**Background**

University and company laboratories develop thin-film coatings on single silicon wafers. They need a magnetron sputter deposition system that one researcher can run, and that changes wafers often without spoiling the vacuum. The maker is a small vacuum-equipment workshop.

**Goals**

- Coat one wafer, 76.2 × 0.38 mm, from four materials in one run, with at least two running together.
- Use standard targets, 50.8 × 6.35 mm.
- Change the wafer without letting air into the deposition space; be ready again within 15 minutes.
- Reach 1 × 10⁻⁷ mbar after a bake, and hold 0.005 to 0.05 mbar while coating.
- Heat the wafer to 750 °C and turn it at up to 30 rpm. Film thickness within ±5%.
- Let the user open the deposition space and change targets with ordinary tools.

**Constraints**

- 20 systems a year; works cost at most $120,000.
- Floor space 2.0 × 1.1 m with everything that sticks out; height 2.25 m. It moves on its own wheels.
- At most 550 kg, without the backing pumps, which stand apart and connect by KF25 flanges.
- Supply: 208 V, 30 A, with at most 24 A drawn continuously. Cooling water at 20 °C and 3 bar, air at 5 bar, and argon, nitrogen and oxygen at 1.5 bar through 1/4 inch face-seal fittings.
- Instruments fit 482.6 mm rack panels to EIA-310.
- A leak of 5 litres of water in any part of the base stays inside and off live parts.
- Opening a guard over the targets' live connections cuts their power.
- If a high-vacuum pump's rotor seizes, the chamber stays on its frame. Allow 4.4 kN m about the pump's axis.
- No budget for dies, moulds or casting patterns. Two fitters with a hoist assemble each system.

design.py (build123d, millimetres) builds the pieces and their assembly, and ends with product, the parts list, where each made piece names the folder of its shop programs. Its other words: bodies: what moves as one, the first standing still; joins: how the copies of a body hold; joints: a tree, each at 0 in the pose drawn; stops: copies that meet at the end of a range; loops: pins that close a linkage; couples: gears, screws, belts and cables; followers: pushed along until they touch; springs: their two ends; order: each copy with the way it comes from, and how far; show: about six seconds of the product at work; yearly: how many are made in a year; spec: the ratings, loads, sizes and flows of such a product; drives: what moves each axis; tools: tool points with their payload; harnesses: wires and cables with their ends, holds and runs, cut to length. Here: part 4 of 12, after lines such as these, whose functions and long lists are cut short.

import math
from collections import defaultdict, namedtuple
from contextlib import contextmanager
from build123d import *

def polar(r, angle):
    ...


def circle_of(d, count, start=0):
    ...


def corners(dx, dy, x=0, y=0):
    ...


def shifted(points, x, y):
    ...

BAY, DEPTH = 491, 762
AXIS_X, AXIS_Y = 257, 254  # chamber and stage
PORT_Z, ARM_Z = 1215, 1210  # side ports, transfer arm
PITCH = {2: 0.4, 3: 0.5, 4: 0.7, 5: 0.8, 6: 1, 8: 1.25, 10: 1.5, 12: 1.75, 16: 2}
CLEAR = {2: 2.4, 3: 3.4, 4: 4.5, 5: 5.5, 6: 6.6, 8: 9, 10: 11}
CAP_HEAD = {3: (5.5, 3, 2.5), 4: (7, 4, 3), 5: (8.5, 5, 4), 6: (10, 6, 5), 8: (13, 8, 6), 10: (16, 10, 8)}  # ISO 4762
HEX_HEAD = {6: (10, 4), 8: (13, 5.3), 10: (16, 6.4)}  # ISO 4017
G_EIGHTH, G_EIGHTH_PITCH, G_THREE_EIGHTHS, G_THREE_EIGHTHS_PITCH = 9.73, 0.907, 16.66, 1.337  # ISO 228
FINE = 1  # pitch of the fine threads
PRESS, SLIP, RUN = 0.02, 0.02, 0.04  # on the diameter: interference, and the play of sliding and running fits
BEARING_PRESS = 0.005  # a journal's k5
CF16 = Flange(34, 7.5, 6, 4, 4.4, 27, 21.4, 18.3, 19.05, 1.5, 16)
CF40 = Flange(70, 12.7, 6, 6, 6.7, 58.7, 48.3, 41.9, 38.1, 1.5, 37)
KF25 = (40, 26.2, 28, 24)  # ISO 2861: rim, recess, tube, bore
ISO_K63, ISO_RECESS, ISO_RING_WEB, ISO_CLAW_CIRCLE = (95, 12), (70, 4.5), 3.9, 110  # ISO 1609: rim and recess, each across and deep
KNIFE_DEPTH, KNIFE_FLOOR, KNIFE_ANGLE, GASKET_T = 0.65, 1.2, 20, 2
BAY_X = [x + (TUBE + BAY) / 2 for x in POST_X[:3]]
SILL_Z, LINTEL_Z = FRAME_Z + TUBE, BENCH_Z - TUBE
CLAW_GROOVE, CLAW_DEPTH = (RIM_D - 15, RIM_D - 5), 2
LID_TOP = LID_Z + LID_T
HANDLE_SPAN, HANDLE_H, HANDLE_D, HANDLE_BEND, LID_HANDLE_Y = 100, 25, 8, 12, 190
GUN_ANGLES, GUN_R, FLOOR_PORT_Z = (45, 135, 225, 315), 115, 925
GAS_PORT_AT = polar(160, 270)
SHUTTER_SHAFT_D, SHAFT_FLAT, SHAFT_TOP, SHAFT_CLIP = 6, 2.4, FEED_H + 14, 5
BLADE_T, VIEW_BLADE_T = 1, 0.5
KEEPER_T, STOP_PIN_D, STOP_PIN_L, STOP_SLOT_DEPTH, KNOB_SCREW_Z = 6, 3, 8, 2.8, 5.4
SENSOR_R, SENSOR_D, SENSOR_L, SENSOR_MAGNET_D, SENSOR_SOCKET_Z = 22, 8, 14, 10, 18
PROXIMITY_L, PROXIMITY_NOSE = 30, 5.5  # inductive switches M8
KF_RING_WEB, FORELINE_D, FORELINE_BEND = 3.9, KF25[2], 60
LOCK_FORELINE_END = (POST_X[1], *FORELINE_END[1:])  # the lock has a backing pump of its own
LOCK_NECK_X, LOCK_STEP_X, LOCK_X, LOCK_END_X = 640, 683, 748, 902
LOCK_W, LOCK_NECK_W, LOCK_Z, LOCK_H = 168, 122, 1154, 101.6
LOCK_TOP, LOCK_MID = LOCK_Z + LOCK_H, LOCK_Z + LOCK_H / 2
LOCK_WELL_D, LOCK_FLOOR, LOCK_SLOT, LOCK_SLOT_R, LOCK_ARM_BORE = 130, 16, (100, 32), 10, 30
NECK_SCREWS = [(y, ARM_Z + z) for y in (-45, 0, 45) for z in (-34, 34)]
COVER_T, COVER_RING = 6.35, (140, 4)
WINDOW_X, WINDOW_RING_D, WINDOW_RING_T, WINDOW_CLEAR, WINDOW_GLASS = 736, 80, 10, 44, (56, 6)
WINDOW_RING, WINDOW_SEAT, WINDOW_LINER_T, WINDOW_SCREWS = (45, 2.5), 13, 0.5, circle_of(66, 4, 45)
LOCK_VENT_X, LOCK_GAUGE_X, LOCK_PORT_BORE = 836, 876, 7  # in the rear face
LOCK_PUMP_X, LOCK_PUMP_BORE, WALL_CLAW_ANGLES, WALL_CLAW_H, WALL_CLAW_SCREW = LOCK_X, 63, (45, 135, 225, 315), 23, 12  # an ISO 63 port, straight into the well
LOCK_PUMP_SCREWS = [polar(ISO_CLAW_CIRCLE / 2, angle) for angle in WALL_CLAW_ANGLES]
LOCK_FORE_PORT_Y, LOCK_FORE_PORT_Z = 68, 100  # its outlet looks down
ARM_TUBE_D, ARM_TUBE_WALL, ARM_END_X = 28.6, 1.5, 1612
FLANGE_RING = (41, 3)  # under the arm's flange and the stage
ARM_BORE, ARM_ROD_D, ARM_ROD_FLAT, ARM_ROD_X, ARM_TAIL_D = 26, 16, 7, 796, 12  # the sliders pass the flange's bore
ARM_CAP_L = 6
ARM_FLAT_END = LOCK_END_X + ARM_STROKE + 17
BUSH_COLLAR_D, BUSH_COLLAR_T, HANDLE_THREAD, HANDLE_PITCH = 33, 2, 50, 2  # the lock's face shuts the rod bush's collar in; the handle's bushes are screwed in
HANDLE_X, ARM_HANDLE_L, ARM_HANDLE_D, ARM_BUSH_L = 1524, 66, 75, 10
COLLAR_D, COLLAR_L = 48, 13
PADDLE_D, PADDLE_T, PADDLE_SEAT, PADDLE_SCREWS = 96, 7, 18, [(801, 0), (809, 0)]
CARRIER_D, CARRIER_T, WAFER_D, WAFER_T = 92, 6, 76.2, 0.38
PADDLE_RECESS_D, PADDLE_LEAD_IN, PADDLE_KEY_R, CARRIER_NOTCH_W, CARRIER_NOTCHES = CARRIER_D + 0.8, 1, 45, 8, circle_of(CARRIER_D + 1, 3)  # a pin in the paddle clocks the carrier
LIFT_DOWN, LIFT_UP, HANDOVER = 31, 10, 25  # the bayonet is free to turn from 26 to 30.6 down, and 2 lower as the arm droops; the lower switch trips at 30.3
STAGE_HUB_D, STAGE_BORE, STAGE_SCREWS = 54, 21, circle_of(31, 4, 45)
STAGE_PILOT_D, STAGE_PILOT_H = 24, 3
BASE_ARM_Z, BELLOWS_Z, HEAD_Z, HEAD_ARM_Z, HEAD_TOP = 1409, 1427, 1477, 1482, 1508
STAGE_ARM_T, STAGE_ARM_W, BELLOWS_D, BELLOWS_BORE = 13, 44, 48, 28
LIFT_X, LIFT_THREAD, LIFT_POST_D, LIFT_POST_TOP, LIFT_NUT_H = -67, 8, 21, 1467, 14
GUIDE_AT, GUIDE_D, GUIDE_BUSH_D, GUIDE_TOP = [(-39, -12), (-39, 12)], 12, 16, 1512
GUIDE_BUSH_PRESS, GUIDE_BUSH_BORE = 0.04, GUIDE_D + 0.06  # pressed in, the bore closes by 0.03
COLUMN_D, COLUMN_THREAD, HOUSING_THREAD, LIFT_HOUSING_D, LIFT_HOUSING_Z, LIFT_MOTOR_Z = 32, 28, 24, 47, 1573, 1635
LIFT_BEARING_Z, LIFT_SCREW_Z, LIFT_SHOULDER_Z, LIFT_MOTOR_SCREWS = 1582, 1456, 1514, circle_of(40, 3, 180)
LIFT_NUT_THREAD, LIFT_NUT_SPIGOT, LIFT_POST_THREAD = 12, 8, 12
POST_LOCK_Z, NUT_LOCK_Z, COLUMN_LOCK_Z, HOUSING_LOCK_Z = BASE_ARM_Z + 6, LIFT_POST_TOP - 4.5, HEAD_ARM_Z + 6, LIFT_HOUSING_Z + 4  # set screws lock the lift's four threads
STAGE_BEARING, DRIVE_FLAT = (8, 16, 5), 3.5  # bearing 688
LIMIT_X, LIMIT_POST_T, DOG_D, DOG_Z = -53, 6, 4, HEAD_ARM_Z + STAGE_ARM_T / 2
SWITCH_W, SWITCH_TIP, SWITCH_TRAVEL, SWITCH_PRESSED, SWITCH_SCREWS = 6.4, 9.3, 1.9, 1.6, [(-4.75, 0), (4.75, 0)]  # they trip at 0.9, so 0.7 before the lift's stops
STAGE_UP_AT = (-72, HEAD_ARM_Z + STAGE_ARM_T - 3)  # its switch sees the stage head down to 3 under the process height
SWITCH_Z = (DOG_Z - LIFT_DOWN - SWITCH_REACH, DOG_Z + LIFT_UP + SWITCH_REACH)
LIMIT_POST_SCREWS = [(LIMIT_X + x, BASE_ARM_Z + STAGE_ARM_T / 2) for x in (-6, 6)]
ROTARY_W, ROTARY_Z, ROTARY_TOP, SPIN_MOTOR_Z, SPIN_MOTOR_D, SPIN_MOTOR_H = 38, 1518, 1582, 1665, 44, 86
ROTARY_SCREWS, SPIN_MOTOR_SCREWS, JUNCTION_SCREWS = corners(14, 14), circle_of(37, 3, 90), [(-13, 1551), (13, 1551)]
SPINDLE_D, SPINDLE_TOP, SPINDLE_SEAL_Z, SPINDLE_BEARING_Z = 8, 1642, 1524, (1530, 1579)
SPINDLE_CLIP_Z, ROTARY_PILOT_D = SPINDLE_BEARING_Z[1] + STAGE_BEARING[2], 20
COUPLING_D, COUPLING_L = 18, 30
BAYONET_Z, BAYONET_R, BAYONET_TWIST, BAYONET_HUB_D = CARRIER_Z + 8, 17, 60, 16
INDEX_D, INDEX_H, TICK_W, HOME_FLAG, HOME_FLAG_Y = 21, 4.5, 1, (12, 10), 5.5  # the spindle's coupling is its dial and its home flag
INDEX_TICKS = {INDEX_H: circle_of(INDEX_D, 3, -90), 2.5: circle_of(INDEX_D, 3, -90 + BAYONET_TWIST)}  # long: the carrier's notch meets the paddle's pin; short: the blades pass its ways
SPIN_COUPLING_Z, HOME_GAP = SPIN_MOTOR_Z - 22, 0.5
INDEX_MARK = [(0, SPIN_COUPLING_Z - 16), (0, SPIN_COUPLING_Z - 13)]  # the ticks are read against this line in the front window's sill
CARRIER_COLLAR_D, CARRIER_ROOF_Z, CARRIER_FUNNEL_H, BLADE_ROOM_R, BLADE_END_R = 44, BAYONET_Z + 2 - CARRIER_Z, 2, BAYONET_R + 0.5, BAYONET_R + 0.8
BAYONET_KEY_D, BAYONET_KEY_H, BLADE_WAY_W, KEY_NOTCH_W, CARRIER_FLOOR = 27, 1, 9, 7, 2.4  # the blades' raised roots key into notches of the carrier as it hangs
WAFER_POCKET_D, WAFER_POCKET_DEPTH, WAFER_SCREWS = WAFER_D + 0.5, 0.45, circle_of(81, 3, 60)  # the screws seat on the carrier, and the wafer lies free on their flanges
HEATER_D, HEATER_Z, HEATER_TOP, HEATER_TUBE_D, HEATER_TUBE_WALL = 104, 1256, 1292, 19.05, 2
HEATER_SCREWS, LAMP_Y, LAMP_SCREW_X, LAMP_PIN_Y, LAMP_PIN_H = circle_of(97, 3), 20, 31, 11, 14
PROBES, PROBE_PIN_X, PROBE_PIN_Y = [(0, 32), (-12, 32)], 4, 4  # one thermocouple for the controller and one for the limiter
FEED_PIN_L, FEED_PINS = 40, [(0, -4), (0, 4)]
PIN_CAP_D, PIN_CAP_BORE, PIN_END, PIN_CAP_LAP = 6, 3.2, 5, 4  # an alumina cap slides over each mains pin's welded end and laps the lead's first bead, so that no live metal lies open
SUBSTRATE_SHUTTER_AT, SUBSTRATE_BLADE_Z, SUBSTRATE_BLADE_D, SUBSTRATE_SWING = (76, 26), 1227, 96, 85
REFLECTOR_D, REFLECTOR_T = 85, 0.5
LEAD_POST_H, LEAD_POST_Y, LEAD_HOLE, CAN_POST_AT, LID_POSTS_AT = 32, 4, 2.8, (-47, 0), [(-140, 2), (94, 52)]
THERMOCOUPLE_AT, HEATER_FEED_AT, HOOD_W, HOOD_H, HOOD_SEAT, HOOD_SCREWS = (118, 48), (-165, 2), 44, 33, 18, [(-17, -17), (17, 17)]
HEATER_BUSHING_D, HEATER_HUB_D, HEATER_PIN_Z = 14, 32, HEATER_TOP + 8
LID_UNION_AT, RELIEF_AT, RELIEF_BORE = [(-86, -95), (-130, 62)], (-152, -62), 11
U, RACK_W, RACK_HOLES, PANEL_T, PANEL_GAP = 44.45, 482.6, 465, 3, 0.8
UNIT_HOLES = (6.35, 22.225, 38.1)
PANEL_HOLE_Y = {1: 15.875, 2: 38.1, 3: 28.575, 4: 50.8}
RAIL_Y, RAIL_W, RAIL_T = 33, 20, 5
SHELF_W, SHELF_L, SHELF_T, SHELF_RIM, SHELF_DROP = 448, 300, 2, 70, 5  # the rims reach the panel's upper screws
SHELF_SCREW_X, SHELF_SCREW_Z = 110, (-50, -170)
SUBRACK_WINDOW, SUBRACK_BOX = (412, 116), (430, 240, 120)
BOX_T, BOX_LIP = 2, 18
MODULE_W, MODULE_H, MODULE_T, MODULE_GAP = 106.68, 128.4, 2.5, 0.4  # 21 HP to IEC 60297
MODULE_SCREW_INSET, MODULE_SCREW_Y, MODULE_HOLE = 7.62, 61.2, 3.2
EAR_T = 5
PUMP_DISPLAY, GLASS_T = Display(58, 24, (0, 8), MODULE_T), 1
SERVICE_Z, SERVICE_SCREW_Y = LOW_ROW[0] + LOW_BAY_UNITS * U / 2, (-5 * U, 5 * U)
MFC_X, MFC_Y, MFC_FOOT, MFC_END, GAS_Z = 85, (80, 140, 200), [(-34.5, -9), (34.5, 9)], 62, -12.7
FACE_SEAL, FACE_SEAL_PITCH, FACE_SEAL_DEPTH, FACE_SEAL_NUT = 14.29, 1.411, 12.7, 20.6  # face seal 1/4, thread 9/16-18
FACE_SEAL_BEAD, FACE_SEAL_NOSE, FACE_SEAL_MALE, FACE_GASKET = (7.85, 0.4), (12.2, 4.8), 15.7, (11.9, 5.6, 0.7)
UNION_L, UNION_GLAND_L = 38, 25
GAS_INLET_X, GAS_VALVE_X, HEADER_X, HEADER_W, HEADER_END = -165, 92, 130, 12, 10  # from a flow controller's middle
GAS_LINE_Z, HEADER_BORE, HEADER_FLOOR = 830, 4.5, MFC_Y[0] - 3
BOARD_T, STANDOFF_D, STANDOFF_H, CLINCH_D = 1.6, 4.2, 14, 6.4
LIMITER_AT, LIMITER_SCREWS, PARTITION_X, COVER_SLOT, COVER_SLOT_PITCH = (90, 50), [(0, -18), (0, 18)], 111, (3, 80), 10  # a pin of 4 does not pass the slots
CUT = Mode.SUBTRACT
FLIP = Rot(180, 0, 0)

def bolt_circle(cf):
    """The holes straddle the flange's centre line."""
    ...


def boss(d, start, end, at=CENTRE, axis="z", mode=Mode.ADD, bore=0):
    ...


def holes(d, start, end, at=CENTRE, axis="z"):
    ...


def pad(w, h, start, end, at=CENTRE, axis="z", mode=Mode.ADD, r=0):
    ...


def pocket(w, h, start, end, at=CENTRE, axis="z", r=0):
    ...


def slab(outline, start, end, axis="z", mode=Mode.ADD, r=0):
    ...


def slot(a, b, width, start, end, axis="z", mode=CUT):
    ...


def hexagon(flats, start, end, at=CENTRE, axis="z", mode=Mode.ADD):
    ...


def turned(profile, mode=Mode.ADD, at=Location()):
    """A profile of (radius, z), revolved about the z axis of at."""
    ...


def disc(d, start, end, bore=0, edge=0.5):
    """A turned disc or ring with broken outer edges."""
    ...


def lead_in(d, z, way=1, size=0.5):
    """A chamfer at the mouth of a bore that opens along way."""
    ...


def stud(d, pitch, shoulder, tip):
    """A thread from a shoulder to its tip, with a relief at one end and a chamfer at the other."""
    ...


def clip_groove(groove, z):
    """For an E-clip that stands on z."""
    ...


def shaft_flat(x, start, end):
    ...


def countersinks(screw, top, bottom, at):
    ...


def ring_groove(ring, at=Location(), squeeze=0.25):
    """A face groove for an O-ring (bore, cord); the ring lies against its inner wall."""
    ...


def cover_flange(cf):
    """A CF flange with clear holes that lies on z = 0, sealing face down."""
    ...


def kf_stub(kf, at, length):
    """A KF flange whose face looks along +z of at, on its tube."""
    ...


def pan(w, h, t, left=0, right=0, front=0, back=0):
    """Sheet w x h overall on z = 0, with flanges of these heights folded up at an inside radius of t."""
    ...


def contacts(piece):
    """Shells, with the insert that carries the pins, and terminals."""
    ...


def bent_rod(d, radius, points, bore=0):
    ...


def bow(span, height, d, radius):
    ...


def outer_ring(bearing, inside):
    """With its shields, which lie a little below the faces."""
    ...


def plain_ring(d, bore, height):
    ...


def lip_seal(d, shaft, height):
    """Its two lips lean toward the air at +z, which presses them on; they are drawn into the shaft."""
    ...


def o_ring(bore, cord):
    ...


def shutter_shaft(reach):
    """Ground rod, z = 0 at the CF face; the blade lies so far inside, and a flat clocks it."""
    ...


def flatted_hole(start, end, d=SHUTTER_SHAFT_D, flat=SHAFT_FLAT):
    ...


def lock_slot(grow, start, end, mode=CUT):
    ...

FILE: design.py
def make_lock_body():
    with BuildPart() as piece:
        half, neck = LOCK_W / 2, LOCK_NECK_W / 2
        slab([(LOCK_NECK_X, -neck), (LOCK_STEP_X, -neck), (LOCK_STEP_X, -half), (LOCK_END_X, -half), (LOCK_END_X, half), (LOCK_STEP_X, half), (LOCK_STEP_X, neck), (LOCK_NECK_X, neck)], LOCK_Z, LOCK_TOP)
        fillet([edge for edge in piece.edges().filter_by(Axis.Z) if abs(edge.center().X - LOCK_STEP_X) < 1 and abs(edge.center().Y) < half - 1], 11)
        holes(LOCK_WELL_D, LOCK_Z + LOCK_FLOOR, LOCK_TOP, [(LOCK_X, 0)])
        ring_groove(COVER_RING, Pos(LOCK_X, 0, LOCK_TOP))
        lock_slot(0, LOCK_NECK_X, LOCK_X)
        holes(6, LOCK_NECK_X, LOCK_NECK_X + 14, NECK_SCREWS, "x")
        holes(6, -neck, 8 - neck, [(LOCK_NECK_X + 27, LOCK_MID + s * 16 - 2) for s in (-1, 1)], "y")
        holes(LOCK_ARM_BORE, LOCK_X, LOCK_END_X, [(0, ARM_Z)], "x")
        holes(6, LOCK_END_X - 16, LOCK_END_X, shifted(bolt_circle(CF40), 0, ARM_Z), "x")
        holes(WINDOW_CLEAR - 4, -half, 0, [(WINDOW_X, LOCK_MID)], "y")
        holes(WINDOW_GLASS[0] + 0.2, -half, WINDOW_SEAT - half, [(WINDOW_X, LOCK_MID)], "y")
        ring_groove(WINDOW_RING, Pos(WINDOW_X, WINDOW_SEAT - half, LOCK_MID) * Rot(90, 0, 0))
        holes(3, -half, 12 - half, shifted(WINDOW_SCREWS, WINDOW_X, LOCK_MID), "y")
        holes(LOCK_PUMP_BORE, 0, half, [(LOCK_PUMP_X, LOCK_MID)], "y")
        holes(ISO_RECESS[0], half - ISO_RECESS[1], half, [(LOCK_PUMP_X, LOCK_MID)], "y")
        holes(8, half - 17, half, shifted(LOCK_PUMP_SCREWS, LOCK_PUMP_X, LOCK_MID), "y")
        for d, start in ((G_EIGHTH, half - 11), (LOCK_PORT_BORE, 0)):
            holes(d, start, half, [(LOCK_VENT_X, LOCK_MID), (LOCK_GAUGE_X, LOCK_MID)], "y")
    return piece.part


def make_lock_cover():
    with BuildPart() as piece:
        disc(LOCK_W, 0, COVER_T)
        turned([(0, -4), (LOCK_WELL_D / 2 - 1.5, -4), (LOCK_WELL_D / 2 - 0.1, -2), (LOCK_WELL_D / 2 - 0.1, 0), (0, 0)])  # spigot
    return piece.part


def make_cover_handle():
    with BuildPart() as piece:
        bow(HANDLE_SPAN, HANDLE_H, HANDLE_D, HANDLE_BEND)
    return piece.part


def make_cover_ring():
    return o_ring(*COVER_RING)


def make_window_bezel():
    with BuildPart() as piece:
        disc(WINDOW_RING_D, 0, WINDOW_RING_T, WINDOW_CLEAR, edge=2)
        boss(WINDOW_GLASS[0], WINDOW_GLASS[1] + WINDOW_LINER_T - WINDOW_SEAT, 0, bore=WINDOW_CLEAR)
        countersinks(3, WINDOW_RING_T, 0, WINDOW_SCREWS)
        turned([(0, 7), (WINDOW_CLEAR / 2, 7), (WINDOW_CLEAR / 2 + 3, WINDOW_RING_T), (0, WINDOW_RING_T)], CUT)
    return piece.part


def make_window_glass():
    return plain_ring(WINDOW_GLASS[0], 0, WINDOW_GLASS[1])


def make_window_liner():
    return plain_ring(WINDOW_GLASS[0], WINDOW_CLEAR, WINDOW_LINER_T)


def make_window_ring():
    return o_ring(*WINDOW_RING)


def make_lock_vent_valve():
    with BuildPart() as piece:
        boss(G_EIGHTH, -7, 0)
        hexagon(17, 0, 8)
        pad(22, 22, 8, 50, r=3)
        boss(10, 50, 60)
        holes(2, -7, 20)
        contacts("Lock vent valve")
    return piece.part


def make_lock_gauge():
    with BuildPart() as piece:
        boss(G_EIGHTH, -7, 0)
        hexagon(17, 0, 10)
        disc(30, 10, 70, edge=1.5)
        holes(5, -7, 40)
        contacts("Lock gauge")
    return piece.part


def make_lock_pump_ring():
    """A centring ring with its O-ring and outer ring, as squeezed."""
    with BuildPart() as piece:
        boss(ISO_RECESS[0] - 0.3, -2, ISO_RING_WEB + 2, bore=ISO_RECESS[0] - 3)
        disc(ISO_K63[0] - 6, 0, ISO_RING_WEB, ISO_RECESS[0] - 3)
    return piece.part


def make_wall_claw():
    """It stands on the lock's wall; x = 0 on its screw."""
    with BuildPart() as piece:
        rim, back = (ISO_K63[0] - ISO_CLAW_CIRCLE) / 2, ISO_RING_WEB + ISO_K63[1]
        slab([(rim + 0.5, 0), (8, 0), (8, WALL_CLAW_H), (rim - 7, WALL_CLAW_H), (rim - 7, back - CLAW_DEPTH), (rim - 3.5, back - CLAW_DEPTH), (rim - 3.5, back + 0.5), (rim + 0.5, back + 0.5)], -8, 8, "y")
        boss(8, -WALL_CLAW_SCREW, 0)  # its captive bolt
        hexagon(HEX_HEAD[8][0], WALL_CLAW_H, WALL_CLAW_H + HEX_HEAD[8][1])
    return piece.part


def make_lock_turbo_case():
    with BuildPart() as piece:
        turned([(30, 0), (ISO_K63[0] / 2, 0), (ISO_K63[0] / 2, ISO_K63[1]), (35, ISO_K63[1]), (35, 45), (42, 50), (42, 115), (34, 120), (34, 140), (0, 140), (0, 80), (5.05, 80), (5.05, 60), (30, 60)])
        holes(ISO_RECESS[0], 0, ISO_RECESS[1])
        boss(ISO_K63[0] - 5, ISO_K63[1] - CLAW_DEPTH, ISO_K63[1], mode=CUT, bore=ISO_K63[0] - 15)
        kf_stub(KF25, Pos(0, LOCK_FORE_PORT_Y, LOCK_FORE_PORT_Z) * Rot(-90, 0, 0), 30)  # foreline
        holes(12, 50, LOCK_FORE_PORT_Z, [(0, 22)])
        holes(KF25[3], 14, 45, [(0, LOCK_FORE_PORT_Z)], "y")
        contacts("Lock turbo case")
    return piece.part


def make_lock_turbo_rotor():
    with BuildPart() as piece:
        boss(30, 8, 58)
        boss(10, 58, 80)
        with Locations(*[Rot(0, 0, 20 * k) * Pos(21.5, 0, 12) * Rot(50, 0, 0) for k in range(18)]):
            Box(15, 0.8, 8)
    return piece.part


def make_lock_foreline_hose():
    with BuildPart() as piece:
        x, y, z = LOCK_PUMP_X, AXIS_Y + LOCK_W / 2 + ISO_RING_WEB + LOCK_FORE_PORT_Z, LOCK_MID - LOCK_FORE_PORT_Y - KF_RING_WEB
        u, v, foot = LOCK_FORELINE_END
        bent_rod(FORELINE_D - 1, FORELINE_BEND, [(x, y, z - 20), (x, y, z - 85), (u, v, z - 85), (u, v, foot + 40)], KF25[3] + 1)
        kf_stub(KF25, Pos(x, y, z), 24)
        kf_stub(KF25, Pos(u, v, foot) * FLIP, 60)
    return piece.part

# Transfer arm; its round pieces are drawn along z, which stands for the machine's x
def make_arm_flange():
    with BuildPart() as piece:
        disc(CF40.d, 0, CF40.t, ARM_BORE)
        holes(BUSH_COLLAR_D, 0, BUSH_COLLAR_T + 0.1)
        lead_in(ARM_BORE, BUSH_COLLAR_T + 0.1, -1)
        holes(ARM_TUBE_D, CF40.t - 4, CF40.t)
        ring_groove(FLANGE_RING, FLIP)
        holes(CF40.hole, 0, CF40.t, bolt_circle(CF40))
    return piece.part


def make_flange_ring():
    return o_ring(*FLANGE_RING)


def make_arm_tube():
    return plain_ring(ARM_TUBE_D, ARM_TUBE_D - 2 * ARM_TUBE_WALL, ARM_END_X - ARM_CAP_L - LOCK_END_X - CF40.t + 4)


def make_arm_end_cap():
    """A cup, butt-welded to the empty tube."""
    with BuildPart() as piece:
        r, bore = ARM_TUBE_D / 2, ARM_TUBE_D / 2 - ARM_TUBE_WALL
        turned([(0, -3), (bore, -3), (bore, -ARM_CAP_L), (r, -ARM_CAP_L), (r, -0.5), (r - 0.5, 0), (0, 0)])
    return piece.part


def make_rod_bush():
    with BuildPart() as piece:
        disc(LOCK_ARM_BORE - 2, -22, 1)
        disc(ARM_BORE + 4 * PRESS, -1, 8)
        boss(BUSH_COLLAR_D - 0.2, 0, BUSH_COLLAR_T)
        flatted_hole(-22, 8, ARM_ROD_D, ARM_ROD_FLAT)  # keeps the paddle level
        holes(ARM_ROD_D + 0.5, -2, 8)  # relieved where the press fit closes it
        holes(2.5, -22, 8, [(ARM_ROD_FLAT + 3.5, 0)])  # vents the tube
    return piece.part


def make_arm_rod():
    with BuildPart() as piece:
        disc(ARM_ROD_D, ARM_ROD_X, HANDLE_X)
        stud(ARM_TAIL_D, PITCH[ARM_TAIL_D], HANDLE_X, HANDLE_X + ARM_HANDLE_L)
        pocket(20, 10, ARM_ROD_X, ARM_FLAT_END, [(0, ARM_ROD_FLAT + 5)])
        pocket(20, 10, ARM_ROD_X, ARM_ROD_X + PADDLE_SEAT, [(0, 4)])
        holes(3, -ARM_ROD_D, 0, [(0, x) for x, _ in PADDLE_SCREWS], "y")
    return piece.part


def make_rod_slider():
    with BuildPart() as piece:
        disc(ARM_TUBE_D - 2 * ARM_TUBE_WALL - 0.3, 0, ARM_BUSH_L, ARM_TAIL_D)
        holes(3, 0, ARM_BUSH_L, circle_of(19, 3))  # vents
    return piece.part


def make_inner_magnet():
    return plain_ring(23, ARM_TAIL_D + 0.2, ARM_HANDLE_L - 2 * ARM_BUSH_L)


def make_outer_magnet():
    return plain_ring(47.8, 30, ARM_HANDLE_L - 2 * ARM_BUSH_L)


def make_arm_handle():
    with BuildPart() as piece:
        disc(ARM_HANDLE_D, 0, ARM_HANDLE_L, HANDLE_THREAD, edge=3)
    return piece.part


def make_handle_bush():
    with BuildPart() as piece:
        disc(HANDLE_THREAD, 0, ARM_BUSH_L, ARM_TUBE_D + 0.2)
        holes(3, 0, ARM_BUSH_L, circle_of(40, 2))  # for a pin spanner
    return piece.part


def make_stop_collar():
    with BuildPart() as piece:
        disc(COLLAR_D, 0, COLLAR_L, ARM_TUBE_D + 0.06, edge=1)
        holes(6, -COLLAR_D, 0, [(0, COLLAR_L / 2)], "x")
    return piece.part


def make_paddle():
    with BuildPart() as piece:
        with BuildSketch(Plane.XY.offset(-1)) as outline:  # z = 0 is the carrier's seat
            with Locations((LOCK_X, 0)):
                Circle(PADDLE_D / 2)
            with Locations((ARM_ROD_X + 4.5, 0)):
                RectangleRounded(26, 14, 2)
            fillet(outline.vertices().filter_by(lambda corner: corner.X < ARM_ROD_X and abs(corner.Y) > 1), 6)
        extrude(amount=3)
        boss(PADDLE_D, 2 - PADDLE_T, -1, [(LOCK_X, 0)])
        r = PADDLE_RECESS_D / 2
        turned([(0, 0), (r, 0), (r, 2 - PADDLE_LEAD_IN), (r + PADDLE_LEAD_IN, 2), (0, 2)], CUT, Pos(LOCK_X, 0))
        holes(CARRIER_D - 3, -3, 0, [(LOCK_X, 0)])  # clears the wafer's screws
        holes(STOP_PIN_D - PRESS, 2 - PADDLE_T, 2, [(LOCK_X + PADDLE_KEY_R, 0)])
        holes(CLEAR[3], -1, 2, PADDLE_SCREWS)
    return piece.part


# Substrate stage
def stage_arm(z):
    with BuildSketch(Plane.XY.offset(z)) as outline:
        Circle(STAGE_HUB_D / 2)
        with Locations(((LIFT_X - 22) / 2 + 3, 0)):
            RectangleRounded(22 - LIFT_X, STAGE_ARM_W, 8)
        fillet(outline.vertices().filter_by(lambda corner: -STAGE_HUB_D / 2 < corner.X < 0), 8)
    extrude(outline.sketch, amount=STAGE_ARM_T)


def motor_shaft():
    boss(SPINDLE_D - SLIP, -22, 15)
    shaft_flat(DRIVE_FLAT, -22, -6)


def make_stage_base():
    with BuildPart() as piece:
        boss(STAGE_HUB_D, LID_TOP, BELLOWS_Z)
        chamfer(piece.edges().sort_by(Axis.Z)[-1], 0.5)
        disc(STAGE_PILOT_D - RUN, LID_TOP - STAGE_PILOT_H, LID_TOP + 1)
        stage_arm(BASE_ARM_Z)
        holes(STAGE_BORE, LID_TOP - STAGE_PILOT_H, BELLOWS_Z)
        ring_groove(FLANGE_RING, Pos(0, 0, LID_TOP) * FLIP)
        holes(4, LID_TOP, LID_TOP + 12, STAGE_SCREWS)
        holes(LIFT_POST_THREAD, BASE_ARM_Z, BELLOWS_Z, [(LIFT_X, 0)])
        holes(4, 2 * LIFT_X, LIFT_X, [(0, POST_LOCK_Z)], "x")
        holes(GUIDE_D - PRESS, BASE_ARM_Z, BELLOWS_Z, GUIDE_AT)
        holes(3, STAGE_ARM_W / 2 - 8, STAGE_ARM_W / 2, LIMIT_POST_SCREWS, "y")
    return piece.part


def make_stage_bellows():
    return plain_ring(BELLOWS_D, BELLOWS_BORE, HEAD_Z - BELLOWS_Z)


def make_stage_head():
    with BuildPart() as piece:
        disc(STAGE_HUB_D, HEAD_Z, HEAD_TOP)
        stage_arm(HEAD_ARM_Z)
        holes(HEATER_TUBE_D, HEAD_Z, HEAD_TOP)
        holes(COLUMN_THREAD, HEAD_Z, HEAD_TOP, [(LIFT_X, 0)])
        holes(4, 2 * LIFT_X, LIFT_X, [(0, COLUMN_LOCK_Z)], "x")
        holes(GUIDE_BUSH_D, HEAD_Z, HEAD_TOP, GUIDE_AT)
        holes(DOG_D - PRESS, STAGE_ARM_W / 2 - 9, STAGE_ARM_W / 2, [(LIMIT_X, DOG_Z)], "y")
    return piece.part


def make_guide_rod():
    with BuildPart() as piece:
        disc(GUIDE_D, BASE_ARM_Z, GUIDE_TOP)
        holes(8, GUIDE_TOP - 17, GUIDE_TOP)
    return piece.part


def make_guide_bush():
    with BuildPart() as piece:
        disc(GUIDE_BUSH_D + GUIDE_BUSH_PRESS, BASE_ARM_Z + STAGE_ARM_T + LIFT_DOWN, GUIDE_TOP - LIFT_UP, GUIDE_BUSH_BORE)  # its ends are the lift's stops
    return piece.part


def make_lift_post():
    with BuildPart() as piece:
        disc(LIFT_POST_D, BASE_ARM_Z + STAGE_ARM_T, LIFT_POST_TOP)
        stud(LIFT_POST_THREAD, PITCH[LIFT_POST_THREAD], BASE_ARM_Z + STAGE_ARM_T, BASE_ARM_Z)
        holes(CLEAR[LIFT_THREAD], LIFT_SCREW_Z - LIFT_DOWN - 1, LIFT_POST_TOP)
        holes(LIFT_NUT_THREAD, LIFT_POST_TOP - LIFT_NUT_SPIGOT - 4, LIFT_POST_TOP)
        holes(4, -LIFT_POST_D, 0, [(0, NUT_LOCK_Z)], "x")
    return piece.part


def make_lift_nut():
    with BuildPart() as piece:
        disc(LIFT_POST_D + 1, 0, LIFT_NUT_H)
        stud(LIFT_NUT_THREAD, FINE, 0, -LIFT_NUT_SPIGOT)
        holes(LIFT_THREAD, -LIFT_NUT_SPIGOT, LIFT_NUT_H)
    return piece.part


def make_lift_column():
    with BuildPart() as piece:
        foot = HEAD_ARM_Z + STAGE_ARM_T
        disc(COLUMN_D, foot, LIFT_HOUSING_Z)
        stud(COLUMN_THREAD, FINE, foot, HEAD_ARM_Z + 1)
        stud(HOUSING_THREAD, FINE, LIFT_HOUSING_Z, LIFT_BEARING_Z - 0.05)  # its end keeps the bearings in
        holes(STAGE_BEARING[1] - 2, HEAD_ARM_Z, LIFT_BEARING_Z)
        holes(LIFT_POST_D + 2, HEAD_ARM_Z, LIFT_SHOULDER_Z)
    return piece.part


def make_lift_housing():
    with BuildPart() as piece:
        _, seat, width = STAGE_BEARING
        disc(LIFT_HOUSING_D, LIFT_HOUSING_Z, LIFT_MOTOR_Z, seat - 2)
        holes(HOUSING_THREAD, LIFT_HOUSING_Z, LIFT_BEARING_Z)
        holes(HOUSING_THREAD + 0.4, LIFT_BEARING_Z - 2, LIFT_BEARING_Z)  # thread relief
        holes(seat, LIFT_BEARING_Z, LIFT_BEARING_Z + 2 * width)
        lead_in(seat, LIFT_BEARING_Z, -1)
        holes(COUPLING_D + 6, LIFT_BEARING_Z + 2 * width + 3, LIFT_MOTOR_Z)
        holes(CLEAR[4], LIFT_HOUSING_Z, LIFT_MOTOR_Z, LIFT_MOTOR_SCREWS)
        holes(5, 0, LIFT_HOUSING_D, [(0, LIFT_MOTOR_Z - 22 + z) for z in (-8, 8)], "x")  # a key reaches the coupling's screws
        holes(4, 0, LIFT_HOUSING_D, [(0, HOUSING_LOCK_Z)], "x")
    return piece.part


def make_lift_screw():
    with BuildPart() as piece:
        journal, _, width = STAGE_BEARING
        boss(10.5, LIFT_SHOULDER_Z, LIFT_BEARING_Z)
        stud(LIFT_THREAD, PITCH[LIFT_THREAD], LIFT_SHOULDER_Z, LIFT_SCREW_Z)
        disc(journal - SLIP, LIFT_BEARING_Z, LIFT_MOTOR_Z - 23)
        boss(journal + BEARING_PRESS, LIFT_BEARING_Z, LIFT_BEARING_Z + 2 * width)
        shaft_flat(DRIVE_FLAT, LIFT_MOTOR_Z - 36, LIFT_MOTOR_Z)
    return piece.part


def make_stage_bearing_outer():
    return outer_ring(STAGE_BEARING, 10.7)


def make_stage_bearing_inner():
    return plain_ring(10.6, STAGE_BEARING[0], STAGE_BEARING[2])


def make_coupling():
    """At the spindle's hand-over angle a long tick stands at the front, and the notch's edge before the home switch."""
    with BuildPart() as piece:
        disc(COUPLING_D, -COUPLING_L / 2, COUPLING_L / 2, SPINDLE_D)
        holes(4, 0, COUPLING_D, [(0, -8), (0, 8)], "x")
        boss(INDEX_D, -COUPLING_L / 2, INDEX_H - COUPLING_L / 2, bore=SPINDLE_D)
        for length, ticks in INDEX_TICKS.items():
            holes(TICK_W, -COUPLING_L / 2, length - COUPLING_L / 2, ticks)
        pocket(*HOME_FLAG, HOME_FLAG_Y, COUPLING_D, [(-HOME_FLAG[0] / 2, 0)], "y", 2)
    return piece.part


def make_lift_motor_case():
    with BuildPart() as piece:
        turned([(4.05, 0), (26, 0), (26, 34), (25, 35), (21, 35), (21, 81), (24, 81), (24, 91), (22, 93), (0, 93), (0, 15), (4.05, 15)])
        holes(4, 0, 10, LIFT_MOTOR_SCREWS)
        contacts("Lift motor case")
    return piece.part


def make_lift_motor_shaft():
    with BuildPart() as piece:
        motor_shaft()
    return piece.part


def make_limit_post():
    with BuildPart() as piece:
        top, foot = SWITCH_Z[1] + 6, BASE_ARM_Z + STAGE_ARM_T  # y = 0 on the stage base
        pad(38, top - BASE_ARM_Z, 0, LIMIT_POST_T, [(LIMIT_X - 8, (top + BASE_ARM_Z) / 2)], "y", r=2)
        pocket(60, 2, foot, top, [(LIMIT_X, 0)])  # clears the stage head
        holes(SENSOR_D, 0, LIMIT_POST_T, [STAGE_UP_AT], "y")
        slot((LIMIT_X, DOG_Z - LIFT_DOWN - 1), (LIMIT_X, DOG_Z + LIFT_UP + 1), DOG_D + 3, 0, LIMIT_POST_T, "y")
        holes(CLEAR[3], 0, LIMIT_POST_T, LIMIT_POST_SCREWS, "y")
        holes(2, 0, LIMIT_POST_T, [hole for z in SWITCH_Z for hole in shifted(SWITCH_SCREWS, LIMIT_X, z)], "y")
    return piece.part


def make_limit_dog():
    return plain_ring(DOG_D, 0, 20)


def make_limit_switch():
    with BuildPart() as piece:
        pad(19.8, SWITCH_W, -2.9, 7.3)
        pad(0.5, 2, -6.4, -2.9, [(x, 0) for x in (-8, 0, 8)])
        holes(2.35, -SWITCH_W, SWITCH_W, SWITCH_SCREWS, "y")
        holes(4, 2 - SWITCH_TRAVEL, 5)
        holes(2.7, 5, 7.3)
    return piece.part


def make_limit_plunger():
    with BuildPart() as piece:
        boss(3.9, 2, 5)
        boss(2.6, 5, SWITCH_TIP)
    return piece.part


def make_proximity_switch():
    """Its face lies on z = 0."""
    with BuildPart() as piece:
        boss(SENSOR_D, 0, PROXIMITY_L)
        hexagon(13, PROXIMITY_NOSE, PROXIMITY_NOSE + 3)
        contacts("Proximity switch")
    return piece.part


def make_rotary_housing():
    with BuildPart() as piece:
        pad(ROTARY_W, ROTARY_W, ROTARY_Z, ROTARY_TOP, r=1.5)
        boss(26, HEAD_TOP, ROTARY_Z)
        boss(HEATER_TUBE_D - 0.05, HEAD_TOP - 1.5, HEAD_TOP)  # spigot
        boss(ROTARY_PILOT_D - SLIP, ROTARY_TOP, SPINDLE_CLIP_Z - 0.1)
        holes(SPINDLE_D + 1, HEAD_Z, SPINDLE_CLIP_Z)
        holes(14, SPINDLE_SEAL_Z, SPINDLE_CLIP_Z)
        holes(STAGE_BEARING[1], SPINDLE_BEARING_Z[0], SPINDLE_CLIP_Z)
        lead_in(STAGE_BEARING[1], SPINDLE_CLIP_Z - 0.1)
        holes(3, ROTARY_TOP - 10, ROTARY_TOP, ROTARY_SCREWS)
        holes(CLEAR[3], -ROTARY_W, ROTARY_W, JUNCTION_SCREWS, "y")
        holes(6, -ROTARY_W / 2, 7 - ROTARY_W / 2, corners(7.5, 12, 0, 1551), "y")
    return piece.part


def make_spindle_seal():
    return lip_seal(14, SPINDLE_D, SPINDLE_BEARING_Z[0] - SPINDLE_SEAL_Z - 1)


def make_spindle():
    with BuildPart() as piece:
        disc(SPINDLE_D - SLIP, BAYONET_Z + 2, SPINDLE_TOP)
        boss(SPINDLE_D + BEARING_PRESS, SPINDLE_BEARING_Z[0], SPINDLE_CLIP_Z)
        clip_groove(SHAFT_CLIP, SPINDLE_CLIP_Z)
        shaft_flat(DRIVE_FLAT, BAYONET_Z + 5, BAYONET_Z + 13)  # its lower end keeps the bayonet from dropping
        shaft_flat(DRIVE_FLAT, SPINDLE_TOP - 12, SPINDLE_TOP)
    return piece.part


def make_bearing_spacer():
    with BuildPart() as piece:
        _, seat, width = STAGE_BEARING
        disc(seat - 0.1, SPINDLE_BEARING_Z[0] + width, SPINDLE_BEARING_Z[1], seat - 2.5, edge=0.2)
    return piece.part


def make_motor_stand():
    with BuildPart() as piece:
        pad(ROTARY_W, ROTARY_W, ROTARY_TOP, ROTARY_TOP + 4, r=1.5)
        turned([(0, ROTARY_TOP), (9, ROTARY_TOP), (9, 1615), (15, 1615), (15, SPIN_MOTOR_Z - 5), (22, SPIN_MOTOR_Z - 5), (22, SPIN_MOTOR_Z), (0, SPIN_MOTOR_Z)])
        holes(ROTARY_PILOT_D, ROTARY_TOP, SPINDLE_CLIP_Z)  # its floor keeps the bearings in
        holes(STAGE_BEARING[1] - 2.5, SPINDLE_BEARING_Z[1], SPIN_MOTOR_Z)
        holes(22, 1624, SPIN_MOTOR_Z)
        for axis, end in (("x", 20), ("y", 0)):
            pocket(12, 28, -20, end, [(0, SPIN_COUPLING_Z)], axis, r=6)
        slot(*INDEX_MARK, TICK_W, -20, 0, "y")
        holes(SENSOR_D, 0, 20, [(0, SPIN_COUPLING_Z)], "y")
        holes(CLEAR[3], ROTARY_TOP, ROTARY_TOP + 4, ROTARY_SCREWS)
        holes(CLEAR[3], SPIN_MOTOR_Z - 5, SPIN_MOTOR_Z, SPIN_MOTOR_SCREWS)
    return piece.part


def make_spin_motor_case():
    with BuildPart() as piece:
        disc(SPIN_MOTOR_D, 0, SPIN_MOTOR_H, edge=1)
        holes(8.1, 0, 15)
        holes(3, 0, 8, SPIN_MOTOR_SCREWS)
        contacts("Spin motor case")
    return piece.part


def make_spin_motor_shaft():
    with BuildPart() as piece:
        motor_shaft()
    return piece.part


def make_junction_box():
    with BuildPart() as piece:
        pad(66, 36, 1512, 1590, [(-4, ROTARY_W / 2 + 18)], r=3)
        pad(70, 36, 1590, 1594, [(-4, ROTARY_W / 2 + 19)], r=3)
        holes(3, ROTARY_W / 2, ROTARY_W / 2 + 9, JUNCTION_SCREWS, "y")
        contacts("Junction box")
    return piece.part


def make_heater_tube():
    with BuildPart() as piece:
        boss(HEATER_TUBE_D, HEATER_TOP - 4, HEAD_TOP - 2, bore=HEATER_TUBE_D - 2 * HEATER_TUBE_WALL)
        holes(4.1, -HEATER_TUBE_D, 0, [(0, HEATER_PIN_Z)], "y")  # the heater hangs on a screw's end in this hole
    return piece.part


def make_heater_can():
    with BuildPart() as piece:
        r = HEATER_D / 2
        turned([(r, HEATER_Z), (r, HEATER_TOP), (HEATER_HUB_D / 2, HEATER_TOP), (HEATER_HUB_D / 2, HEATER_TOP + 14), ((HEATER_TUBE_D + 0.05) / 2, HEATER_TOP + 14), ((HEATER_TUBE_D + 0.05) / 2, HEATER_TOP - 4), (r - 9, HEATER_TOP - 4), (r - 9, HEATER_Z + 2.3), (r - 6.8, HEATER_Z + 2.3), (r - 6.8, HEATER_Z)])
        holes(3, HEATER_Z, HEATER_Z + 8, HEATER_SCREWS)
        holes(CLEAR[3], HEATER_TOP - 4, HEATER_TOP, corners(LAMP_SCREW_X, LAMP_Y))
        holes(6.5, HEATER_TOP - 4, HEATER_TOP, corners(LAMP_SCREW_X, LAMP_PIN_Y))
        holes(6, HEATER_TOP - 4, HEATER_TOP, PROBES)
        holes(4, HEATER_TOP - 9, HEATER_TOP, [CAN_POST_AT])
        holes(4, 0, HEATER_HUB_D, [(0, HEATER_PIN_Z)], "x")
        holes(4, -HEATER_HUB_D, 0, [(0, HEATER_PIN_Z)], "y")
    return piece.part


def make_heater_reflector():
    with BuildPart() as piece:
        boss(REFLECTOR_D, 0, REFLECTOR_T, bore=SPINDLE_D + 4)
        holes(CLEAR[3], 0, REFLECTOR_T, corners(LAMP_SCREW_X, LAMP_Y))
        holes(6.5, 0, REFLECTOR_T, corners(LAMP_SCREW_X, LAMP_PIN_Y) + PROBES)
    return piece.part


def make_heater_lamp():
    with BuildPart() as piece:
        pins = [(s * LAMP_SCREW_X, LAMP_PIN_Y - LAMP_Y) for s in (-1, 1)]
        pad(8, 18, -22, 0, [(-LAMP_SCREW_X, -4), (LAMP_SCREW_X, -4)], r=3)
        boss(9, -LAMP_SCREW_X, LAMP_SCREW_X, [(0, -15)], "x")
        boss(PIN_CAP_D, 0, LAMP_PIN_H + PIN_CAP_LAP, pins)  # ceramic sleeves through the can's roof, with their caps
        holes(PIN_CAP_BORE, LAMP_PIN_H - PIN_END, LAMP_PIN_H + PIN_CAP_LAP, pins)
        boss(2, 0, LAMP_PIN_H, pins)
        holes(3, -6, 0, [(-LAMP_SCREW_X, 0), (LAMP_SCREW_X, 0)])
    return piece.part


def make_lead_post():
    with BuildPart() as piece:
        boss(4, -6, 0)
        hexagon(8, 0, 3)
        boss(7, 3, LEAD_POST_H - 4)
        boss(13, 6, 18)
        boss(10, 6, 15, mode=CUT, bore=7)  # no film reaches under this skirt
        pad(7.5, 15, LEAD_POST_H - 4, LEAD_POST_H + 4, r=2)
        holes(LEAD_HOLE, -4, 4, [(s * LEAD_POST_Y, LEAD_POST_H) for s in (-1, 1)], "x")
    return piece.part


def make_thermocouple():
    with BuildPart() as piece:
        hexagon(8, 0, 4)
        boss(6, -5, 0)
        boss(1.5, HEATER_Z + 4 - HEATER_TOP, 0)
    return piece.part


def make_heater_window():
    return plain_ring(90, 18, 2)


def make_window_keeper():
    with BuildPart() as piece:
        boss(HEATER_D, -1, 0, bore=86)
        holes(CLEAR[3], -1, 0, HEATER_SCREWS)
    return piece.part


def make_bayonet():
    with BuildPart() as piece:
        with BuildSketch() as blades:
            Circle(BAYONET_HUB_D / 2)
            with PolarLocations(BAYONET_R / 2 + 1, 3):
                SlotOverall(BAYONET_R - 2, 6)
            fillet(blades.vertices().filter_by(lambda corner: math.hypot(corner.X, corner.Y) < BAYONET_HUB_D / 2 + 0.1), 3)
        extrude(amount=2 + BAYONET_KEY_H)
        boss(3 * BAYONET_R, 2, 2 + BAYONET_KEY_H, mode=CUT, bore=BAYONET_KEY_D)
        turned([(BAYONET_R - 1, 0), (BAYONET_R + 1, 0), (BAYONET_R + 1, 2)], CUT)  # the tips' lead-in
        boss(BAYONET_HUB_D, 2, 14)
        holes(SPINDLE_D, 2, 14)
        holes(2, 0, 2)  # vent
        holes(4, 0, BAYONET_HUB_D, [(0, 9)], "x")
    return piece.part


def make_carrier():
    with BuildPart() as piece:
        disc(CARRIER_D, 0, CARRIER_T)
        holes(WAFER_POCKET_D, 0, WAFER_POCKET_DEPTH)
        holes(CARRIER_COLLAR_D, CARRIER_FLOOR, CARRIER_T)
        holes(CARRIER_NOTCH_W, 0, CARRIER_T, CARRIER_NOTCHES)
        holes(3, 0, CARRIER_T, WAFER_SCREWS)
    return piece.part


def make_carrier_collar():
    """Its funnel centres the blades. They drop through the ways, and turn under the roof to a wall, where their keys rise into the notches."""
    with BuildPart() as piece:
        roof = CARRIER_ROOF_Z + 2
        top = roof + CARRIER_FUNNEL_H
        disc(CARRIER_COLLAR_D - 2 * RUN, CARRIER_FLOOR, top, BAYONET_HUB_D + 8)
        holes(2 * BLADE_ROOM_R + 0.2, roof, top)
        lead_in(2 * BLADE_ROOM_R + 0.2, top, size=CARRIER_FUNNEL_H - 0.5)
        for angle in (0, 120, 240):
            with BuildSketch(Plane.XY.offset(CARRIER_FLOOR)) as sweep_room:
                Circle(BLADE_ROOM_R)
                Polygon((0, 0), polar(2 * BLADE_ROOM_R, angle), polar(2 * BLADE_ROOM_R, angle + BAYONET_TWIST), align=None, mode=Mode.INTERSECT)
            extrude(sweep_room.sketch, amount=CARRIER_ROOF_Z - CARRIER_FLOOR, mode=CUT)
            slot((0, 0), polar(BLADE_END_R - KEY_NOTCH_W / 2, angle), KEY_NOTCH_W, CARRIER_FLOOR, CARRIER_ROOF_Z)
            slot((0, 0), polar(BLADE_END_R - BLADE_WAY_W / 2, angle + BAYONET_TWIST), BLADE_WAY_W, CARRIER_FLOOR, top)
        with BuildSketch(Plane.XY.offset(roof)) as notches:
            with PolarLocations((BAYONET_KEY_D + 1 - KEY_NOTCH_W) / 2, 3):
                RectangleRounded(KEY_NOTCH_W, KEY_NOTCH_W, 1.1)
        extrude(notches.sketch, amount=-2, mode=CUT)
    return piece.part


def make_wafer():
    with BuildPart() as piece:
        boss(WAFER_D, -WAFER_T, 0)
        pocket(30, 4, -WAFER_T, 0, [(0, -math.sqrt(WAFER_D ** 2 - 22.2 ** 2) / 2 - 2)])  # the flat, 22.2 long
    return piece.part


def make_substrate_shutter_shaft():
    with BuildPart() as piece:
        shutter_shaft(LID_TOP - SUBSTRATE_BLADE_Z)
    return piece.part


def make_substrate_blade():
    with BuildPart() as piece:
        middle = (math.hypot(*SUBSTRATE_SHUTTER_AT), 0)
        slot((0, 0), middle, 16, -BLADE_T, 0, mode=Mode.ADD)
        boss(SUBSTRATE_BLADE_D, -BLADE_T, 0, [middle])
        flatted_hole(-BLADE_T, 0)
    return piece.part


def make_thermocouple_feedthrough():
    with BuildPart() as piece:
        cover_flange(CF16)
        boss(16, CF16.t, 40)
        pad(1, 3, 40, 52, corners(PROBE_PIN_X, PROBE_PIN_Y))
        boss(1.3, -FEED_PIN_L, 40, corners(PROBE_PIN_X, PROBE_PIN_Y))
    return piece.part


def make_thermocouple_plug():
    with BuildPart() as piece:
        pad(17, 16, 0, 27, r=2)
        pocket(1 - PRESS, 3, 0, 12, corners(PROBE_PIN_X, PROBE_PIN_Y))
    return piece.part


def make_heater_feedthrough():
    with BuildPart() as piece:
        cover_flange(CF16)
        boss(16, CF16.t, 12)
        holes(HEATER_BUSHING_D, 0, 12)
    return piece.part


def make_feedthrough_insulator():
    """With the two pins that are brazed into it."""
    with BuildPart() as piece:
        boss(HEATER_BUSHING_D, KNIFE_FLOOR, 16)
        boss(PIN_CAP_D, -FEED_PIN_L - PIN_CAP_LAP, KNIFE_FLOOR, FEED_PINS)  # sleeves, which reach through the lid, with their caps
        holes(PIN_CAP_BORE, -FEED_PIN_L - PIN_CAP_LAP, PIN_END - FEED_PIN_L, FEED_PINS)
        boss(2.4, -FEED_PIN_L, 26, FEED_PINS)
    return piece.part


def make_terminal_hood():
    with BuildPart() as piece:
        pad(HOOD_W, HOOD_W, 0, HOOD_H, r=3)
        holes(36, 0, HOOD_H - 3)
        holes(CLEAR[3], 0, HOOD_H, HOOD_SCREWS)
        holes(CAP_HEAD[3][0] + 1, HOOD_SEAT, HOOD_H, HOOD_SCREWS)
        holes(16, -HOOD_W / 2, 0, [(0, 17)], "x")
    return piece.part


def make_heater_plug():
    with BuildPart() as piece:
        turned([(0, -5), (8, -5), (8, 0), (11, 0), (11, 5), (9, 6), (9, 8), (12, 10), (12, 20), (8, 24), (0, 24)])
        boss(14, 0, 20, [(0, 15)], "x")
    return piece.part


def make_lid_air_union():
    with BuildPart() as piece:
        hexagon(14, 0, 6)
        boss(G_EIGHTH, -7, 0)
        boss(12, 6, 20)
        boss(9, 0, 14, [(0, 11)], "y")
        holes(4, 9, 20)
        holes(4, 0, 14, [(0, 11.5)], "y")
    return piece.part


def make_relief_valve():
    """Its spring and the air outside keep the poppet shut; it lifts at 0.2 bar over the air's pressure."""
    with BuildPart() as piece:
        disc(22, 0, 17, edge=1)
        boss(G_THREE_EIGHTHS, -8, 0)
        holes(RELIEF_BORE, -8, 3)
        holes(16, 5, 14)
        holes(8, 0, 11, [(0, 9.5)], "y")  # it blows off to the rear
    return piece.part


# Racks
def rack_screws(units):
    return corners(RACK_HOLES / 2, PANEL_HOLE_Y[units])


def module_screws(quarters):
    return corners(quarters * MODULE_W / 2 - MODULE_SCREW_INSET, MODULE_SCREW_Y)


def shelf_level(units):
    """The height of the shelf's top in a row of so many units."""
    return SHELF_DROP - (units * U - PANEL_GAP) / 2


def instrument_screws(unit):
    """Across and along the instrument, under its floor."""
    return [(math.copysign(SHELF_SCREW_X, unit.x) - unit.x, z) for z in SHELF_SCREW_Z]


def box_screws(box):
    """Along and up the side of an electronics box."""
    return [(0, box[2] - 10)]


def rack_rail(top, rows):
    pad(RAIL_W, RAIL_T, 2, top - SILL_Z - 2, [((BAY - RACK_HOLES - RAIL_W) / 2, 0)])
    holes(5, -RAIL_T, RAIL_T, [(0, start - SILL_Z + k * U + step) for start, units in rows for k in range(units) for step in UNIT_HOLES], "y")


def rack_panel(units, *instruments):
    pad(RACK_W, units * U - PANEL_GAP, 0, PANEL_T, r=1)
    pocket(9, 6, 0, PANEL_T, rack_screws(units), r=3)
    for unit in instruments:
        pocket(unit.w + 0.6, unit.h + 0.6, 0, PANEL_T, [(unit.x, 0)])
        if unit.ear:
            holes(CLEAR[4], 0, PANEL_T, shifted(unit.ear, unit.x, 0))


def module_panel(quarters):
    pad(quarters * MODULE_W - MODULE_GAP, MODULE_H, 0, MODULE_T)
    holes(MODULE_HOLE, 0, MODULE_T, module_screws(quarters))


def display(window, mode=Mode.ADD):
    pad(window.w, window.h, window.face - GLASS_T, window.face, [window.at], mode=mode, r=1)


def instrument(unit):
    """The case stands on its shelf behind the panel, and its front comes through."""
    floor, roof = shelf_level(unit.units), unit.h / 2 + 1
    pad(unit.w + 2, roof - floor, -unit.depth, 0, [(0, (roof + floor) / 2)])
    pad(unit.w, unit.h, 0, unit.display.face, r=2)
    display(unit.display, CUT)
    if unit.ear:
        pad(unit.w / 2 + 20, unit.h, -EAR_T, 0, [(-unit.w / 4 - 10, 0)])
        holes(4, -EAR_T, 0, unit.ear)
    else:
        holes(4, floor, floor + 8, instrument_screws(unit), "y")


def box_cover(box, slotted=False):
    w, length, height = box
    pan(w + 2 * BOX_T, length, BOX_T, BOX_LIP + 2 * BOX_T, BOX_LIP + 2 * BOX_T)
    holes(CLEAR[3], -w, w, [(y, height - z + 2 * BOX_T) for y, z in box_screws(box)], "x")
    if slotted:
        pocket(*COVER_SLOT, 0, BOX_T, [(COVER_SLOT_PITCH * k, 0) for k in range(-16, 17)], r=COVER_SLOT[0])


def subrack_tray():
    w, length, height = SUBRACK_BOX
    pan(w, length, BOX_T, height, height, 0, height)
    holes(3, -w, w, box_screws(SUBRACK_BOX), "x")


def rear_cutouts(w, h, at, r=0):
    pocket(w, h, 0, SHELF_L, at, "y", r)


def board_windows(w, board_at, *xs):
    """In a box's rear wall, for the sockets at a board's edge."""
    rear_cutouts(w, 17, [(board_at[0] + x, STANDOFF_H + 7) for x in xs], 2)


def bare_board(size, screws):
    pad(*size, 0, BOARD_T)
    holes(3.2, 0, BOARD_T, screws)


def snap_in(w, h, depth):
    """A socket's flange on a box's wall, its body through the wall, and a barbed tongue on each side."""
    pad(w + 5, h + 5, 0, 2, r=2)
    pad(w - 0.2, h - 0.2, -depth, 0)
    for s in (-1, 1):
        slab([(s * x, z) for x, z in ((w / 2 - 1, -BOX_T), (w / 2 + 0.5, -BOX_T), (w / 2 - 0.1, -7), (w / 2 - 1, -7))[::s]], -4, 4, "y")

def mfc_end(side):
    """The tip of a flow controller's face seal, with z outward."""
    return Pos(side * MFC_END, 0, GAS_Z) * Rot(0, side * 90, 0) * Rot(0, 0, 90)


def face_seal_bead(tip, way):
    """An end face from the axis outward, with the bead that stands along way."""
    d, height = FACE_SEAL_BEAD
    return [(0, tip - way * height), (d / 2 - 0.9, tip - way * height), (d / 2 - 0.25, tip), (d / 2 + 0.25, tip), (d / 2 + 0.9, tip - way * height)]


def face_seal_male(at, length=FACE_SEAL_MALE):
    """Its tip lies on z = 0 of at."""
    nose, back = FACE_SEAL_NOSE
    turned([*face_seal_bead(0, 1), (nose / 2, -FACE_SEAL_BEAD[1]), (nose / 2, -back), (FACE_SEAL / 2, -back), (FACE_SEAL / 2, -length), (0, -length)], at=at)


def face_seal_female(at, gland):
    """Nut and gland, on the gasket of a male end whose tip lies on z = 0 of at."""
    tip = FACE_GASKET[2]
    mouth = tip - FACE_SEAL_DEPTH
    hexagon(19.05, mouth, mouth + FACE_SEAL_NUT, axis=Plane(at))
    boss(8.9, tip, tip + gland, axis=Plane(at))
    turned([*face_seal_bead(tip, -1), (FACE_SEAL / 2, tip + FACE_SEAL_BEAD[1]), (FACE_SEAL / 2, mouth), (0, mouth)], CUT, at)


def gas_line_corners():
    """From the union on the header to the one under the chamber."""
    x, y = BAY_X[1] - MFC_X - HEADER_X, DEPTH - RAIL_Y + GAS_Z
    u, v = AXIS_X + GAS_PORT_AT[0], AXIS_Y + GAS_PORT_AT[1]
    union = UNION_L + FACE_GASKET[2] + UNION_GLAND_L
    return [(x, y, SERVICE_Z + MFC_Y[-1] + HEADER_END + union), (x, y, GAS_LINE_Z), (x, v, GAS_LINE_Z), (u, v, GAS_LINE_Z), (u, v, FLOOR_PORT_Z - KNIFE_FLOOR - union)]
